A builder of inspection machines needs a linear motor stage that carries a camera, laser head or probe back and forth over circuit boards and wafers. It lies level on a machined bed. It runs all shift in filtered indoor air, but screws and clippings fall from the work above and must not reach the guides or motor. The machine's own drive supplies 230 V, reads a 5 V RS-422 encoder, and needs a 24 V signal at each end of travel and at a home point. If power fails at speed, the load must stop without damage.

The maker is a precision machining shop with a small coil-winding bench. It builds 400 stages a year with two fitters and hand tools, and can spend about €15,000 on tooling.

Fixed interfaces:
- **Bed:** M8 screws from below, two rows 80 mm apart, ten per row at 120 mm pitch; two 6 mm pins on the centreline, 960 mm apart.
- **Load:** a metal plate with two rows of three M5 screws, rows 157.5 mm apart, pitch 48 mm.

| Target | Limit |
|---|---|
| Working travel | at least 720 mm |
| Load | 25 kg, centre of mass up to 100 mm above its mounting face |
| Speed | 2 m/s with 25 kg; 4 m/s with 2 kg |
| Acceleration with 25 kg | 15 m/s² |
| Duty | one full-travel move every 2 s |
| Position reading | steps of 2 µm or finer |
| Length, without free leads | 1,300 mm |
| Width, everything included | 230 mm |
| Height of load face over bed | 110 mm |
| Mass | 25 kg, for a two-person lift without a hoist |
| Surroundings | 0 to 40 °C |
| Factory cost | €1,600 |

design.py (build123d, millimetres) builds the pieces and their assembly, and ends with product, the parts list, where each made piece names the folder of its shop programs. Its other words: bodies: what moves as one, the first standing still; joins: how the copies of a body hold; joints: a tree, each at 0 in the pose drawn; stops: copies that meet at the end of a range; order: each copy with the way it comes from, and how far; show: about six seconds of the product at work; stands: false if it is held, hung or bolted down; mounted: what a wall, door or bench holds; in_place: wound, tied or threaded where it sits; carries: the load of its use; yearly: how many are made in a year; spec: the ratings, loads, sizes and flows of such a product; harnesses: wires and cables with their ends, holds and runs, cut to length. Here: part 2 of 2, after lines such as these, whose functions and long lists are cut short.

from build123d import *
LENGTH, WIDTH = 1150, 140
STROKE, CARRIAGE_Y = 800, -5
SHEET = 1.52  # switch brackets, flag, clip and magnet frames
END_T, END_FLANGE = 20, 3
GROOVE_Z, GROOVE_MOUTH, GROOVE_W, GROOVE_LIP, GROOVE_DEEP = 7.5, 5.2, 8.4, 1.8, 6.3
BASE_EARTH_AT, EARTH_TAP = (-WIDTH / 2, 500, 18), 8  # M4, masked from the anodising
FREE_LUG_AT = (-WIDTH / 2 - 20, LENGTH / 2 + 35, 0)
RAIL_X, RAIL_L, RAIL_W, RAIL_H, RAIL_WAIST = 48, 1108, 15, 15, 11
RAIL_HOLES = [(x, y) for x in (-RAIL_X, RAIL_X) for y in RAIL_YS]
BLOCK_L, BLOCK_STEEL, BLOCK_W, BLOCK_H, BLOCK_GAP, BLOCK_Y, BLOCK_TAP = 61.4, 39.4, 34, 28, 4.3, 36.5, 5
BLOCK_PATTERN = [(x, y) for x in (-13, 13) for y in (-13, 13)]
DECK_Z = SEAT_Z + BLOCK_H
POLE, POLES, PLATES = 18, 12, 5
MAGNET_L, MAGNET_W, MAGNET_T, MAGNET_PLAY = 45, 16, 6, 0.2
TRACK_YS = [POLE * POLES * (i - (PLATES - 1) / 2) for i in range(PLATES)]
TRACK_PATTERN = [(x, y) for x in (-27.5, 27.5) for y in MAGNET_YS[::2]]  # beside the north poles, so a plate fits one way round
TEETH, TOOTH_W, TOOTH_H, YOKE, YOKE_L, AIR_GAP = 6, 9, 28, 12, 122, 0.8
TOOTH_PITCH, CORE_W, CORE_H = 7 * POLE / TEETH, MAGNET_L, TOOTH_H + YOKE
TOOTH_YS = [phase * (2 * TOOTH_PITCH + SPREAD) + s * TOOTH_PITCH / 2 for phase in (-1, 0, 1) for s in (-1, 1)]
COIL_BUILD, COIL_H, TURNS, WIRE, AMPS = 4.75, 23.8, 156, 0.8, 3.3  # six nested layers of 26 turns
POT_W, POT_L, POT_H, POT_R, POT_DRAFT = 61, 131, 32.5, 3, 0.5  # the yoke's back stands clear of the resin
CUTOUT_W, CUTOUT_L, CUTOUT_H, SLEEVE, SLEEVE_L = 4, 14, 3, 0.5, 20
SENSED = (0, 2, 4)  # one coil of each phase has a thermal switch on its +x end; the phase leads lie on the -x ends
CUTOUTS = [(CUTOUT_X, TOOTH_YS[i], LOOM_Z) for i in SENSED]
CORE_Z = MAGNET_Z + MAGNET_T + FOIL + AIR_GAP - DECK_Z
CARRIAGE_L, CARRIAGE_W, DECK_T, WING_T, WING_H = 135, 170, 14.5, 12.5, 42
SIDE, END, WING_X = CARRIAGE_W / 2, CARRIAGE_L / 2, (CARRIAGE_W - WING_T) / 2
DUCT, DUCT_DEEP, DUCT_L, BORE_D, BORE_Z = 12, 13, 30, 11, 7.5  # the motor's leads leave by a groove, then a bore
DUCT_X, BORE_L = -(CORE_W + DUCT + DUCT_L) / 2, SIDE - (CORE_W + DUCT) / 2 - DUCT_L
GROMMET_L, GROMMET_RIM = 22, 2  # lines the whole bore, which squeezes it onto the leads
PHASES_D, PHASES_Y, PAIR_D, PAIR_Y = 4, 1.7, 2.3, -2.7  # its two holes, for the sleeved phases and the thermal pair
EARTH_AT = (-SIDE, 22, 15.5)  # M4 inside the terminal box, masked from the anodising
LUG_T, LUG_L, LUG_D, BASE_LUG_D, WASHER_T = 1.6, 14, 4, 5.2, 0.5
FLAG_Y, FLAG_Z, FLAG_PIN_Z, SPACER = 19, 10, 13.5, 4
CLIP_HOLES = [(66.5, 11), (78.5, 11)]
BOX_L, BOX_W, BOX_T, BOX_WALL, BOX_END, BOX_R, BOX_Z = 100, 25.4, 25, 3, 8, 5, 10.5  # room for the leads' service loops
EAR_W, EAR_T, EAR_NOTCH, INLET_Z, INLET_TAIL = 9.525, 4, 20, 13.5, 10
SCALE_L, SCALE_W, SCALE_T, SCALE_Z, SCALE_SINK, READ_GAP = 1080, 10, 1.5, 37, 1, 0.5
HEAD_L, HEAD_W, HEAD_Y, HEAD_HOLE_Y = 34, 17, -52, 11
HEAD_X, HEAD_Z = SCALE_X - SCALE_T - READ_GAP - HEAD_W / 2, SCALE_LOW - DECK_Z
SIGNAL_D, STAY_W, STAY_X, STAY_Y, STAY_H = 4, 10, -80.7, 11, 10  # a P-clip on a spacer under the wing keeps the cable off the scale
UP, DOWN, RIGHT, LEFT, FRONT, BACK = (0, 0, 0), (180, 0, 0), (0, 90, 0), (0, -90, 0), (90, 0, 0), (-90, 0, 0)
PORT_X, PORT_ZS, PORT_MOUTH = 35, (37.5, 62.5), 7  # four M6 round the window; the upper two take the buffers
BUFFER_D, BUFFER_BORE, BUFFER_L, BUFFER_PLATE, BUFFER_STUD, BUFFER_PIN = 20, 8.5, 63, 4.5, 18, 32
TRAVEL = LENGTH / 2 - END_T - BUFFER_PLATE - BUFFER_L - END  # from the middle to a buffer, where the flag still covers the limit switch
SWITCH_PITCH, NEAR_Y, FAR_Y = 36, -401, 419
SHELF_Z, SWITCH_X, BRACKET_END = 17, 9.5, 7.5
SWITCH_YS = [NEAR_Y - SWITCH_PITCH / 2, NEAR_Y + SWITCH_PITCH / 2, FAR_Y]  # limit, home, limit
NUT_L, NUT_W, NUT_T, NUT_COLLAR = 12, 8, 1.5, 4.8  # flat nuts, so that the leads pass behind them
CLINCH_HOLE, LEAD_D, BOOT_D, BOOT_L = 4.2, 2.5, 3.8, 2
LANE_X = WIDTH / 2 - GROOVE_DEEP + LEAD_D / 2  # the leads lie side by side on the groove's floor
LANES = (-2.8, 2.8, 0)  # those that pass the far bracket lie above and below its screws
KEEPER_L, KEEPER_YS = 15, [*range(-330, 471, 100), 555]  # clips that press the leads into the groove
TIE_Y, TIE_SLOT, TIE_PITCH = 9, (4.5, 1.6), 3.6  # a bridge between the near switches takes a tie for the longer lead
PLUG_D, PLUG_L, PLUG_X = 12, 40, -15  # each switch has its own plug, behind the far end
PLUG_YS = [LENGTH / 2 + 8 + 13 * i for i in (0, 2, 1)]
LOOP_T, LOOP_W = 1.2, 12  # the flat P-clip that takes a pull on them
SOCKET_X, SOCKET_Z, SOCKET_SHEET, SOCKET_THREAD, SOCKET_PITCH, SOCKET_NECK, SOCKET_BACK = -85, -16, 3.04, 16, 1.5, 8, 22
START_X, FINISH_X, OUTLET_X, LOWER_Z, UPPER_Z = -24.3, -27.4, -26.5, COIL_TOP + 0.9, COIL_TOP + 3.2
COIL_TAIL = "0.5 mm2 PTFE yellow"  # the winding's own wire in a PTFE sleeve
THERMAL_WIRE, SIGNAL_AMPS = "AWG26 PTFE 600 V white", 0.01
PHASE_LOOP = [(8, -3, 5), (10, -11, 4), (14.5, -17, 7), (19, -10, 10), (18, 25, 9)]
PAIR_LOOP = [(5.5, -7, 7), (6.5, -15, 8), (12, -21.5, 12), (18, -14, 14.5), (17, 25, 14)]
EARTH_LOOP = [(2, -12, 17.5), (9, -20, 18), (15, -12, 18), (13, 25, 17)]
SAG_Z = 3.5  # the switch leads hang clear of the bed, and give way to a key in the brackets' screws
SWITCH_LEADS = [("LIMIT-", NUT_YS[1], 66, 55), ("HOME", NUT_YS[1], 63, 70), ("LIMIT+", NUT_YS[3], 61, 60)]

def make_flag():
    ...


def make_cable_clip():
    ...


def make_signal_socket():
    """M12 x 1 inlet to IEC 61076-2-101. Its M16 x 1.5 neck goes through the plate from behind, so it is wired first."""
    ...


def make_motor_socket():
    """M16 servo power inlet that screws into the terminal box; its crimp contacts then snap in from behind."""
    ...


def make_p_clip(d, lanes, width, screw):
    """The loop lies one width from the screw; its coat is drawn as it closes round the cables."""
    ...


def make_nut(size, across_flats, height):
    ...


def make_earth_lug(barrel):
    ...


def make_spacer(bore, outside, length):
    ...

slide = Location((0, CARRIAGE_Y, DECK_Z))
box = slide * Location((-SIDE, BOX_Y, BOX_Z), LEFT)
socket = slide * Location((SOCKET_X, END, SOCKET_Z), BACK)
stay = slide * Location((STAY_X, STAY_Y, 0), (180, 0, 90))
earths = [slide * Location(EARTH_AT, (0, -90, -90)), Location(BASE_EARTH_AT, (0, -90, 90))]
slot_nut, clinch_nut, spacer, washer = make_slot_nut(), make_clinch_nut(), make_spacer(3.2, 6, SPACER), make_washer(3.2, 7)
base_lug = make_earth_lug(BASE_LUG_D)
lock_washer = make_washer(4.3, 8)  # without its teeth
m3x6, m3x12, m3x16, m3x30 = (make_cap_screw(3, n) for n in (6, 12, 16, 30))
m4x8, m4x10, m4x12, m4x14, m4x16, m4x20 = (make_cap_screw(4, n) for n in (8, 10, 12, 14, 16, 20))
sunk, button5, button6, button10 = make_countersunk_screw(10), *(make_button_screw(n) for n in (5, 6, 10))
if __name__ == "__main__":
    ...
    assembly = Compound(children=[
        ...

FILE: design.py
        box * Location((0, BOX_L / 2, INLET_Z), BACK) * make_motor_socket(),  # Motor socket-1
        socket * make_signal_socket(),  # Signal socket-1
        socket * Location((0, 0, SOCKET_SHEET)) * make_nut(SOCKET_THREAD, 19, 3),  # Socket nut-1
        stay * make_spacer(4.3, 8, STAY_H),  # Stay spacer-1
        stay * Location((0, 0, STAY_H)) * make_p_clip(SIGNAL_D, [0], STAY_W, 4),  # Stay clip-1
        stay * Location((0, 0, STAY_H + 2 * LOOP_T)) * m4x20,  # Stay screw-1
        earths[0] * make_earth_lug(LUG_D),  # Earth lug-1
        *[place * base_lug for place in (earths[1], Location(FREE_LUG_AT, (0, 0, -90)))],  # Base lug
        *[place * Location((0, 0, LUG_T)) * lock_washer for place in earths],  # Lock washer
        *[place * Location((0, 0, LUG_T + WASHER_T)) * m4x8 for place in earths],  # Earth screw
        slide * Location((SIDE + SPACER, 0, 0)) * make_flag(),  # Flag-1
        *[slide * Location((SIDE, y, FLAG_Z), RIGHT) * spacer for y in (-FLAG_Y, FLAG_Y)],  # Spacer
        *[slide * Location((SIDE + SPACER + SHEET, y, FLAG_Z), RIGHT) * button10 for y in (-FLAG_Y, FLAG_Y)],  # Flag screw
        slide * Location((SIDE, 0, FLAG_PIN_Z), RIGHT) * m3x6,  # Centre screw-1
        slide * Location((0, END + SHEET, 0), FRONT) * make_cable_clip(),  # Cable clip-1
        *[slide * Location((x, END + SHEET, z), BACK) * button6 for x, z in CLIP_HOLES],  # Clip screw
    ])


def copies(name, last, first=1):
    return [f"{name}-{i}" for i in range(first, last + 1)]


def counted(counts):
    return [copy for name, count in counts.items() for copy in copies(name, count)]


def put(names, way, travel=40):
    return {"put": names, "from": way, "travel": travel}


def rolled(y, step):
    """A step that is done with the carriage rolled y along its rails."""
    return {**step, "aside": {copy: [0, y, 0] for copy in SLIDE}}


def thread(male, d, pitch, start, end):
    return {"male": male, "d": d, "pitch": pitch, "from": start, "to": end}


def on_slide(x, y, z):
    return [x, y + CARRIAGE_Y, z + DECK_Z]


def on_forcer(x, y, z):
    return on_slide(x, y, z + CORE_Z)


def in_box(*points):
    return [on_slide(-SIDE - depth, y, z) for depth, y, z in points]


def dressed(*via, **more):
    return {"via": list(via), "dressed": True, **more}


def wire_end(copy, by, at, out, **more):
    return {"on": copy, "by": by, "at": at, "out": out, **more}


def coil_end(i, x, out, by="lead"):
    return wire_end(f"Coil-{i + 1}", by, on_forcer(x, TOOTH_YS[i], LOWER_Z), out)


def cutout_end(i, out, side):
    """The far lead of an outer thermal switch is folded back inside its sleeve."""
    x, y, z = CUTOUTS[i]
    return wire_end(f"Thermal switch-{i + 1}", "lead", on_forcer(x + side, y + out[1] * CUTOUT_L / 2, z), out)


def coil_link(phase, i):
    """The two coils of a phase are welded finish to finish, so that they carry its current opposite ways."""
    return {"name": f"Link {phase}", "after": f"Coil-{TEETH}", "ends": {"a": coil_end(i, FINISH_X, PY), "b": coil_end(i + 1, FINISH_X, NY, "weld")},
            "runs": [dressed("a", 20, "b")], "wires": [[f"{phase} link", "a.1", "b.1", COIL_TAIL, AMPS]]}


def star_point():
    """The starts of the -U, -W and -V coils are welded together under a sleeve."""
    star = {"by": "splice", "body": "carriage", "at": on_forcer(START_X - 0.5, -TOOTH_PITCH, LOWER_Z + 0.5), "along": PY}
    return {"name": "Star point", "after": f"Coil-{TEETH}",
            "ends": {"u": coil_end(1, START_X, PY), "w": coil_end(2, START_X, NY), "v": coil_end(5, START_X, NY), "star": star},
            "runs": [dressed("u", 11, "star"), dressed("w", 11, "star"),
                     dressed("v", 75, *[on_forcer(FINISH_X, y, UPPER_Z) for y in (38, 15, -5)], "star")],
            "wires": [["Star", f"{end}.1", "star.1", COIL_TAIL, AMPS] for end in "uvw"]}


def cutout_link(i):
    """The thermal switches come as a set of three, wired in series."""
    return {"name": f"Thermal link {i + 1}", "after": "@cut-out 3", "ends": {"a": cutout_end(i, PY, 1), "b": cutout_end(i + 1, NY, 1)},
            "runs": [dressed("a", 29, "b")], "wires": [[f"T link {i + 1}", "a.1", "b.1", THERMAL_WIRE, SIGNAL_AMPS]]}


def motor_leads():
    """Phases and thermal pair leave the resin in sleeves of their own, are gripped by the grommet and lie in a loop in the box."""
    resin = {name: {"by": "glue", "on": "Potting-1", "at": on_forcer(OUTLET_X, y, POT_H + 1), "along": [-1, 0, 2], "after": "Potting-1"}
             for name, y in (("resin", PHASES_Y), ("pair resin", PAIR_Y))}  # cast in
    grips = {name: {"by": "Grommet-1", "at": on_slide(-SIDE, y, BORE_Z), "along": NX, "after": "Grommet-1"}
             for name, y in (("grip", PHASES_Y), ("pair grip", PAIR_Y))}
    phase_duct, pair_duct = ([on_slide(x, y, BORE_Z) for x in (DUCT_X, GROMMET_L - SIDE)] for y in (PHASES_Y, PAIR_Y))
    t1_across, t2_across = ([on_forcer(x, y + side, LOWER_Z) for x, y in ((25, 3), (18, 3), (-18, PAIR_Y), (-24, PAIR_Y))] for side in (-0.5, 0.5))
    lug, inlet = in_box((LUG_D / 2, EARTH_AT[1] - LUG_L, EARTH_AT[2]), (INLET_Z, END - INLET_TAIL, BOX_Z))
    return {"name": "Motor", "after": "@cut-out 3",
            "ends": {"u": coil_end(0, START_X, PY, "weld"), "v": coil_end(4, START_X, NY, "weld"), "w": coil_end(3, START_X, NY, "weld"),
                     "t1": cutout_end(0, PY, -1), "t2": cutout_end(2, NY, -1),
                     "pe": wire_end("Carriage-1", "ring M4", lug, NY, drawn="Earth lug-1", after="Earth lug-1"),
                     "inlet": wire_end("Terminal box-1", "M16 8", inlet, NY, drawn="Motor socket-1", fitted_in_place=True)},
            "holds": resin | grips,
            "runs": [dressed("u", 57, *[on_forcer(START_X, y, UPPER_Z) for y in (-42, -22, -4)], "resin"),
                     dressed("v", 33, *[on_forcer(START_X, y, UPPER_Z) for y in (20, 8)], "resin"), dressed("w", 12, "resin"),
                     dressed("t1", 108, *[on_forcer(x, y, UPPER_Z + 1) for x, y in ((23, -25), (23, -6), (28, 1))], *t1_across, "pair resin"),
                     dressed("t2", 76, *t2_across, "pair resin"),
                     {"via": ["resin", 61, *phase_duct, "grip", 105, *in_box(*PHASE_LOOP), "inlet"], "cover": "sleeve"},
                     {"via": ["pair resin", 61, *pair_duct, "pair grip", 108, *in_box(*PAIR_LOOP), "inlet"], "cover": "white sleeve"},  # 4 kV
                     ["pe", 112, *in_box(*EARTH_LOOP), "inlet"]],  # the last to come taut
            "wires": [*[[net, f"{net.lower()}.1", f"inlet.{pin}", f"0.75 mm2 PTFE 600 V {colour}", AMPS]
                        for net, pin, colour in (("U", 1, "brown"), ("V", 2, "black"), ("W", 3, "grey"))],
                      ["PE", "pe.1", "inlet.PE", "1.5 mm2 PTFE 600 V green-yellow"],
                      ["T1", "t1.1", "inlet.A", THERMAL_WIRE, SIGNAL_AMPS], ["T2", "t2.1", "inlet.B", THERMAL_WIRE, SIGNAL_AMPS]]}


def encoder_cable():
    """Supply and three RS-422 pairs; the screen ends on the inlet's shell."""
    cores = [("0V", "white", 0.1), ("+5V", "brown", 0.1), ("A+", "green", 0.02), ("A-", "yellow", 0.02),
             ("B+", "grey", 0.02), ("B-", "pink", 0.02), ("Z+", "blue", 0.02), ("Z-", "red", 0.02)]
    return {"name": "Encoder", "after": "Side screw-2",
            "ends": {"head": wire_end("Readhead-1", "lead", on_slide(HEAD_X, HEAD_Y + HEAD_L / 2, HEAD_Z + SCALE_W / 2), PY),
                     "inlet": wire_end("Socket bracket-1", "M12 8", on_slide(SOCKET_X, END - SOCKET_BACK, SOCKET_Z), NY, drawn="Signal socket-1")},
            "holds": {"clip": {"by": "Stay clip-1", "at": on_slide(STAY_X - STAY_W, STAY_Y, -STAY_H - LOOP_T - SIGNAL_D / 2), "along": PY}},
            "runs": [["head", 48, "clip", 35.5, "inlet"]],
            "cables": [{"kind": "4x2x0.08 screened twisted pair cable", "d": SIGNAL_D, "from": "head", "to": "inlet",
                        "cores": [[net, str(pin), str(pin), colour, amps] for pin, (net, colour, amps) in enumerate(cores, 1)]}]}


def switch_lead(i, net, screw_y, first, tail):
    """Under the bracket's shelf into the groove, and round the far end through the lead clip; the plug goes on after threading."""
    x, y, z, plug = WIDTH / 2 + SWITCH_X, SWITCH_YS[i], GROOVE_Z + LANES[i], f"Plug-{i + 1}"
    clips = {f"clip {k}": {"by": f"Groove clip-{k}", "at": [LANE_X, at, z], "along": PY} for k, at in enumerate(KEEPER_YS, 1) if at > y}
    relief = {"by": "Lead clip-1", "at": [PORT_X, LENGTH / 2 + LOOP_T + LEAD_D / 2, PORT_ZS[0] - LOOP_W + LANES[i]], "along": NX}
    tie = {"tie": {"tie": "Long bracket-1", "at": [WIDTH / 2 + SHEET + LEAD_D / 2, NEAR_Y + TIE_Y, GROOVE_Z], "along": PY}} if y < NEAR_Y else {}
    way_in = [35, "tie", first, [x - 4, screw_y, SAG_Z]] if tie else [first, [x - 1, screw_y, SAG_Z]]
    way_out = [[LANE_X, LENGTH / 2 + 11, z], [PORT_X + LOOP_W + LANES[i] / 3, *relief["at"][1:]]]
    names = list(clips)
    return {"name": f"Switch {net}", "after": "Bracket screw-4",
            "ends": {"switch": wire_end(f"Photo switch-{i + 1}", "lead", [x, y, SHELF_Z - BOOT_L], NZ),
                     "plug": wire_end(plug, "M8 3", [PLUG_X, PLUG_YS[i], PLUG_D / 2], PX, drawn=plug, fitted_in_place=True, keyed=f"marker sleeve {net}")},
            "holds": {**tie, **clips, "relief": relief},
            "runs": [["switch", *way_in, names[0]], *[[a, clips[b]["at"][1] - clips[a]["at"][1], b] for a, b in zip(names, names[1:])],
                     dressed(names[-1], 61, *way_out, "relief"), ["relief", tail, "plug"]],
            "cables": [{"kind": "3x0.08 PUR sensor cable", "d": LEAD_D, "from": "switch", "to": "plug",  # pins and colours to IEC 60947-5-2
                        "cores": [["+24V", "1", "1", "brown", 0.03], ["0V", "3", "3", "blue", 0.02], [net, "4", "4", "black", SIGNAL_AMPS]]}]}


def earth_lead():
    """Its free lug goes on the machine's earth stud."""
    (x, y, z), (u, v, _) = BASE_EARTH_AT, FREE_LUG_AT
    return {"name": "Base earth", "after": "Base lug-1",
            "ends": {"base": wire_end("Base-1", "ring M4", [x - BASE_LUG_D / 2, y + LUG_L, z], PY, drawn="Base lug-1"),
                     "machine": wire_end("Base lug-2", "ring M4", [u, v - LUG_L, BASE_LUG_D / 2], NY, drawn="Base lug-2")},
            "runs": [["base", 87, "machine"]], "wires": [["PE", "base.1", "machine.1", "4 mm2 flex green-yellow"]]}


PX, NX, PY, NY, PZ, NZ = [1, 0, 0], [-1, 0, 0], [0, 1, 0], [0, -1, 0], [0, 0, 1], [0, 0, -1]
BLACK, BRIGHT, STAINLESS = "black anodised", "stainless steel", "stainless steel 304"
GUIDE = f"profile rail and carriage 15, standard, {RAIL_L} long, 11.4 kN"
BUFFER = f"polyurethane impact buffer {BUFFER_D} x {BUFFER_L}, 90 Shore A, bonded on a guide stud M6, 35 J at 28 mm"
MADE = {
    "Base": ("aluminium 6063-T6", BLACK), "Carriage": ("aluminium 6063-T6", BLACK),
    "End plate": ("aluminium 6061-T6", BLACK), "Clamp plate": ("aluminium 6061-T6", BLACK),
    "Clamp bar": ("aluminium 6061-T6", BLACK), "Readhead bracket": ("aluminium 6061-T6", BLACK),
    "Far end plate": ("aluminium 6061-T6", BLACK), "Terminal box": ("aluminium 6061-T6", BLACK),
    "Cover band": (STAINLESS, BRIGHT), "Edge trim": ("PVC", "black plastic"),
    "Track plate": ("mild steel S235", "nickel"), "Magnet frame": (STAINLESS, BRIGHT), "Track cover": (STAINLESS, BRIGHT),
    "Core": ("electrical steel M400-50A", "steel"), "Liner": ("insulation winding", "#d9cba0 plastic"),
    "Coil": ("copper winding", "copper"), "Potting": ("cast epoxy", "grey plastic"), "Key bar": ("steel C45", "zinc steel"),
    "Long bracket": (STAINLESS, BRIGHT), "Short bracket": (STAINLESS, BRIGHT), "Socket bracket": (STAINLESS, BRIGHT),
    "Flag": (STAINLESS, BRIGHT), "Cable clip": (STAINLESS, BRIGHT),
}
# Screws without a lock nut or toothed washer go in with medium thread locker
FASTENERS = {
    "Rail screw": "ISO4762 M4x16", "Track screw": "ISO4762 M3x12", "Jack screw": "ISO4762 M3x30", "Band screw": "ISO10642 M3x10",
    "Slot screw": "ISO4762 M4x10", "Bracket screw": "ISO7380 M3x5", "Switch screw": "ISO4762 M3x6", "Block screw": "ISO4762 M4x14",
    "Core screw": "ISO4762 M4x12", "Angle screw": "ISO4762 M3x12", "Readhead screw": "ISO4762 M3x16", "Side screw": "ISO4762 M4x10",
    "Earth screw": "ISO4762 M4x8", "Flag screw": "ISO7380 M3x10", "Clip screw": "ISO7380 M3x6", "Lead clip screw": "ISO4762 M6x12",
    "Box screw": "ISO4762 M4x10", "Stay screw": "ISO4762 M4x20", "Readhead washer": "ISO7089 M3",
}
SLIDE = counted({"Carriage": 1, "Guide block": 4, "Block screw": 16, "Core": 1, "Key bar": 4, "Core screw": 8, "Liner": TEETH, "Coil": TEETH,
                 "Thermal switch": 3, "Switch sleeve": 3, "Potting": 1, "Grommet": 1, "Cable clip": 1, "Clip screw": 2})
FITTINGS = counted({"Readhead bracket": 1, "Angle screw": 2, "Readhead washer": 2, "Readhead": 1, "Readhead screw": 2, "Socket bracket": 1,
                    "Side screw": 2, "Signal socket": 1, "Socket nut": 1, "Terminal box": 1, "Box screw": 2, "Motor socket": 1, "Earth lug": 1,
                    "Lock washer": 1, "Earth screw": 1, "Flag": 1, "Spacer": 2, "Flag screw": 2, "Centre screw": 1,
                    "Stay spacer": 1, "Stay clip": 1, "Stay screw": 1})
SOCKET = {"material": "brass, nickel plated", "finish": "nickel", "grams": 25}

product = {
    "name": "Linear motor stage",
    "yearly": 400,
    "pieces": {
        **{name: {"folder": name.lower().replace(" ", "_"), "material": m, "finish": f} for name, (m, f) in MADE.items()},
        **{name: {"bought": size, "finish": BRIGHT} for name, size in FASTENERS.items()},
        "End screw": {"bought": "ISO4762 M8x40", "finish": "blackened steel"},  # class 12.9, for the buffers' blow
        "Centre screw": {"bought": "ISO4762 M3x6", "finish": "blackened steel"},
        "Clinch nut": {"bought": "CLINCH M3"},  # the hardened kind for stainless sheet
        "Rail": {"bought": GUIDE, "material": "bearing steel", "finish": "ground steel", "grams": 1607},
        "Guide block": {"bought": GUIDE, "material": "bearing steel", "finish": "ground steel", "grams": 180,
                        "threads": [thread(False, 4, 0.7, [x, y, BLOCK_H], [x, y, BLOCK_H - BLOCK_TAP]) for x, y in BLOCK_PATTERN]},
        "Rail strip": {"bought": "self-adhesive cover strip for profile rail 15", "material": STAINLESS, "finish": "ground steel", "grams": 29},
        "Magnet": {"bought": f"block magnet NdFeB N48H {MAGNET_L} x {MAGNET_W} x {MAGNET_T}", "material": "magnet NdFeB", "finish": "nickel", "grams": 32},
        "Thermal switch": {"bought": "bimetal thermal cut-out 120 C, normally closed, 14 x 4 x 3", "finish": "white plastic", "grams": 0.6},
        "Switch sleeve": {"bought": "spiral-wound aramid paper sleeve, 0.5 wall, 4 kV, 180 C", "material": "aramid paper", "finish": "white plastic", "grams": 0.2},
        "Scale": {"bought": "self-adhesive magnetic scale 10 x 1.5, 2 mm poles, with index", "material": "stainless steel 430", "finish": "dark grey paint", "grams": 65},
        "Readhead": {"bought": "magnetic linear encoder readhead, 1 micron, 5 V 0.5 W", "material": "zinc", "finish": "nickel", "grams": 25},
        "Photo switch": {"bought": "slotted photoelectric sensor, 5 mm gap, pre-wired, 24 V 0.5 W", "material": "PBT-GF30", "finish": "light grey plastic", "grams": 3},
        "Buffer stud": {"bought": BUFFER, "material": "mild steel", "finish": "blackened steel", "grams": 29,
                        "threads": [thread(True, 6, 1, [0, 0, 0], [0, 0, BUFFER_STUD])]},
        "Buffer": {"bought": BUFFER, "material": "rubber PU", "finish": "black rubber", "grams": 19},
        "Motor socket": {"bought": "servo power inlet M16, male, 3 power pins, 4 signal pins and earth, crimp contacts, 630 V, 16 A", **SOCKET,
                         "threads": [thread(True, SOCKET_THREAD, SOCKET_PITCH, [0, 0, -INLET_TAIL], [0, 0, 0])]},
        "Signal socket": {"bought": "panel inlet M12 A, male, 8 pins, rear mount, screened, with cable clamp, 30 V, 2 A", **SOCKET,
                          "threads": [thread(True, SOCKET_THREAD, SOCKET_PITCH, [0, 0, 0], [0, 0, SOCKET_NECK])]},
        "Socket nut": {"bought": "panel nut M16 x 1.5, 19 across flats", "material": "brass, nickel plated", "finish": "nickel", "grams": 2.8,
                       "threads": [thread(False, SOCKET_THREAD, SOCKET_PITCH, [0, 0, 0], [0, 0, 3])]},
        "Earth lug": {"bought": "bare crimp ring terminal 1.5 to 2.5 mm2, M4", "material": "copper, tinned", "finish": "tin", "grams": 1.2},
        "Base lug": {"bought": "bare crimp ring terminal 4 to 6 mm2, M4", "material": "copper, tinned", "finish": "tin", "grams": 1.5},
        "Lock washer": {"bought": "toothed lock washer M4, DIN 6797 A", "material": "spring steel", "finish": "zinc steel", "grams": 0.15},
        "Plug": {"bought": "cable plug M8 A, 3 pins, for a lead of 2 to 3.5 mm, 60 V, 3 A", "material": "PA6", "finish": "black plastic", "grams": 6},
        "Grommet": {"bought": f"flanged two-hole rubber grommet sleeve {BORE_D} x {GROMMET_L}", "material": "rubber EPDM", "finish": "black rubber", "grams": 2.4},
        "Groove clip": {"bought": "push-in cable retainer for profile, slot 5", "material": "TPE", "finish": "black rubber", "grams": 0.3},
        "Lead clip": {"bought": "vinyl-dipped steel P-clip, flat loop 8 x 2.5, M6", "material": "mild steel", "finish": "black plastic", "grams": 4},
        "Stay clip": {"bought": "vinyl-dipped steel P-clip for a 4 mm cable, M4", "material": "mild steel", "finish": "black plastic", "grams": 3},
        "Stay spacer": {"bought": f"aluminium round spacer M4 x {STAY_H}, plain, outside 8", "material": "aluminium", "finish": BLACK, "grams": 1},
        "Slot nut": {"bought": "flat slide-in T-slot nut with drawn collar, slot 5, M3, steel", "material": "mild steel", "finish": "zinc steel",
                     "grams": 1.1, "threads": [thread(False, 3, 0.5, [0, 0, NUT_T], [0, 0, -NUT_T])]},
        "Spacer": {"bought": f"plain spacer 3.2 x 6 x {SPACER}", "material": "aluminium", "finish": BLACK, "grams": 0.22},
    },
    "bodies": {"frame": ["Base-1"], "carriage": SLIDE + FITTINGS},
    "joins": [
        ["Scale-1", "Base-1", "glue"],
        *[[f"Rail strip-{i}", f"Rail-{i}", "glue"] for i in (1, 2)],
        *[[trim, "Cover band-1", "glue"] for trim in copies("Edge trim", 2)],
        *[[f"Magnet frame-{i}", f"Track plate-{i}", "glue"] for i in range(1, PLATES + 1)],
        *[[f"Magnet-{i + 1}", f"{other}-{i // POLES + 1}", "glue"] for i in range(PLATES * POLES) for other in ("Track plate", "Track cover")],
        *[[f"Liner-{i}", other, "glue"] for i in range(1, TEETH + 1) for other in ("Core-1", f"Coil-{i}")],  # varnish
        *[[f"Switch sleeve-{k}", other, "glue"] for k, i in enumerate(SENSED, 1)
          for other in (f"Thermal switch-{k}", f"Coil-{i + 1}")],  # taped to the coil and varnished with it, then cast in
        *[["Potting-1", insert, "overmould"] for insert in ["Core-1", *copies("Coil", TEETH)]],  # cast under vacuum
        *[[nut, "Long bracket-1", "press"] for nut in copies("Clinch nut", 4)],  # clinched
        *[[nut, "Short bracket-1", "press"] for nut in copies("Clinch nut", 6, 5)],  # clinched
        ["Grommet-1", "Carriage-1", "press"],
        *[[clip, "Base-1", "snap"] for clip in copies("Groove clip", len(KEEPER_YS))],
    ],
    # From buffer to buffer; the stroke lies between the limit switches. Only current holds the carriage, so the stage lies level
    "joints": [{"name": "travel", "type": "slide", "on": "frame", "moves": "carriage", "at": [0, CARRIAGE_Y, DECK_Z], "axis": PY,
                "range": [-TRAVEL - CARRIAGE_Y, TRAVEL - CARRIAGE_Y]}],
    "stops": [{"joint": "travel", "at": -TRAVEL - CARRIAGE_Y, "between": ["Carriage-1", "Buffer-1"]},
              {"joint": "travel", "at": TRAVEL - CARRIAGE_Y, "between": ["Carriage-1", "Buffer-3"]}],
    # No lead of the stage crosses the travel: the machine's chain brings its two cables to the inlets on the carriage
    "harnesses": [coil_link("U", 0), coil_link("W", 2), coil_link("V", 4), star_point(), cutout_link(0), cutout_link(1),
                  motor_leads(), encoder_cable(), *[switch_lead(i, *lead) for i, lead in enumerate(SWITCH_LEADS)], earth_lead()],
    "order": [
        {"put": ["Base-1"]}, put(copies("Slot nut", 2), NY, 220), put(copies("Slot nut", 4, 3), PY, 220),
        put(copies("Rail", 2), PZ), put(copies("Rail screw", len(RAIL_HOLES)), PZ), put(copies("Rail strip", 2), PZ),
        *[{"group": f"cut-out {i}", "steps": [{"put": [f"Thermal switch-{i}"]}, put([f"Switch sleeve-{i}"], PY)]} for i in (1, 2, 3)],
        {"group": "slide", "steps": [
            {"put": ["Core-1"]}, put(copies("Liner", TEETH), NZ), put(copies("Coil", TEETH), NZ), *[put([f"@cut-out {i}"], PX) for i in (1, 2, 3)],
            {"put": ["Potting-1"], "in_place": "poured"}, put(copies("Key bar", 4), PX, 60),
            put(["Carriage-1"], PZ), put(copies("Core screw", 8), PZ, 60), put(["Grommet-1"], NX),
            put(copies("Guide block", 4), NZ), put(copies("Block screw", 16), PZ, 60),
            put(["Cable clip-1"], PY), put(copies("Clip screw", 2), PY)]},
        put(["@slide"], NY, 700),  # before any magnet; each track plate is then laid with the carriage at the other end
        *[step for i in range(1, PLATES + 1) for away in [STROKE / 2 if TRACK_YS[i - 1] <= 0 else -STROKE / 2] for step in (
            {"group": f"track {i}", "steps": [{"put": [f"Track plate-{i}"]}, put([f"Magnet frame-{i}"], PZ),
                                              put(copies("Magnet", i * POLES, (i - 1) * POLES + 1), PZ), put([f"Track cover-{i}"], PZ)]},
            rolled(away, put([f"@track {i}"], PZ, 60)),
            rolled(away, put(copies("Track screw", i * len(TRACK_PATTERN), (i - 1) * len(TRACK_PATTERN) + 1), PZ)))],
        put(["Scale-1"], NX),
        {"group": "head", "steps": [{"put": ["Readhead bracket-1"]}, put(["Readhead-1"], NZ), put(copies("Readhead screw", 2), NZ)]},
        put(["@head"], NX), put(copies("Readhead washer", 2), NY), put(copies("Angle screw", 2), NY),  # tightened with the shim in the gap
        {"group": "socket", "steps": [{"put": ["Signal socket-1"]}, put(["Socket bracket-1"], PY), put(["Socket nut-1"], PY)]},
        put(["@socket"], NX, 30), put(copies("Side screw", 2), PY),
        {"group": "stay", "steps": [{"put": ["Stay screw-1"]}, put(["Stay clip-1"], PZ), put(["Stay spacer-1"], PZ)]}, put(["@stay"], NZ, 10),
        put(["Earth lug-1", *copies("Base lug", 2)], NX), put(copies("Lock washer", 2), NX), put(copies("Earth screw", 2), NX),

        {"group": "box", "steps": [{"put": ["Terminal box-1"]}, put(["Motor socket-1"], PY)]},
        put(["@box"], NX), put(copies("Box screw", 2), NX),
        *[step for name, pair, inward in (("End plate", (1, 2), PY), ("Far end plate", (3, 4), NY)) for step in (
            {"group": name, "steps": [{"put": [f"{name}-1"]}, *[put([f"Buffer stud-{k}", f"Buffer-{k}"], inward) for k in pair]]},
            put([f"@{name}"], PZ, 100))],
        put(copies("End screw", 4), PZ, 90),
        {"group": "cover", "steps": [{"put": ["Cover band-1"]}, put(["Edge trim-1"], PX), put(["Edge trim-2"], NX), put(copies("Clamp bar", 2), NZ),
                                     put(copies("Clamp plate", 2), PZ), put(copies("Band screw", 14), PZ)]},
        put(["@cover"], PZ), put(copies("Slot screw", 4), PZ), put(copies("Jack screw", 2), PY), put(copies("Slot screw", 8, 5), PZ),
        *[step for name, first, last in (("Long bracket", 1, 2), ("Short bracket", 3, 3)) for step in (
            {"group": name, "steps": [{"put": [f"{name}-1"]}, put(copies("Clinch nut", 2 * last, 2 * first - 1), NZ),
                                      put(copies("Photo switch", last, first), PZ), put(copies("Switch screw", 2 * last, 2 * first - 1), PZ)]},
            put([f"@{name}"], PX))],
        put(copies("Bracket screw", 4), PX), put(copies("Groove clip", len(KEEPER_YS)), PX),
        put([*copies("Plug", 3), "Lead clip-1"], PY), put(["Lead clip screw-1"], PY),
        put(["Centre screw-1", *copies("Spacer", 2)], PX), put(["Flag-1"], PX), put(copies("Flag screw", 2), PX),
    ],
    "show": [{"move": {"travel": SWITCH_YS[1] - CARRIAGE_Y}, "seconds": 1.5},
             {"move": {"travel": STROKE / 2 - CARRIAGE_Y}, "seconds": 3, "steady": True},
             {"move": {"travel": STROKE / 4}, "seconds": 0.7}, {"move": {"travel": 0}, "seconds": 0.7}],
    "carries": [{"on": ["Carriage-1"], "newtons": 300}],
    "stands": False,
    "mounted": ["Base-1"],
    # The machine's servo drive fuses the motor, limits its current and trips on the thermal switches; the machine guards the travel
    "spec": {
        "size": [None, LENGTH / 2 + max(PLUG_YS) + PLUG_D / 2, DECK_Z + WING_H], "grams": 22700, "volts": 230, "watts": 1000, "range_c": [0, 40],
        "work": [{"drive": "travel", "by": "motor", "out": "travel", "travel": STROKE, "newtons": 190, "rated": 579}],  # lasting and peak
        "loads": [{"on": "Core-1", "newtons": 1900, "way": NZ}, {"joint": "travel", "newtons": 579},
                  {"on": "End plate-1", "newtons": 5600, "way": NY, "at": [0, END_T - LENGTH / 2, PORT_ZS[1]]}],  # a crash into the buffers
        "mates": [["Base-1", "M8"], ["Carriage-1", "M5"]],
    },
}
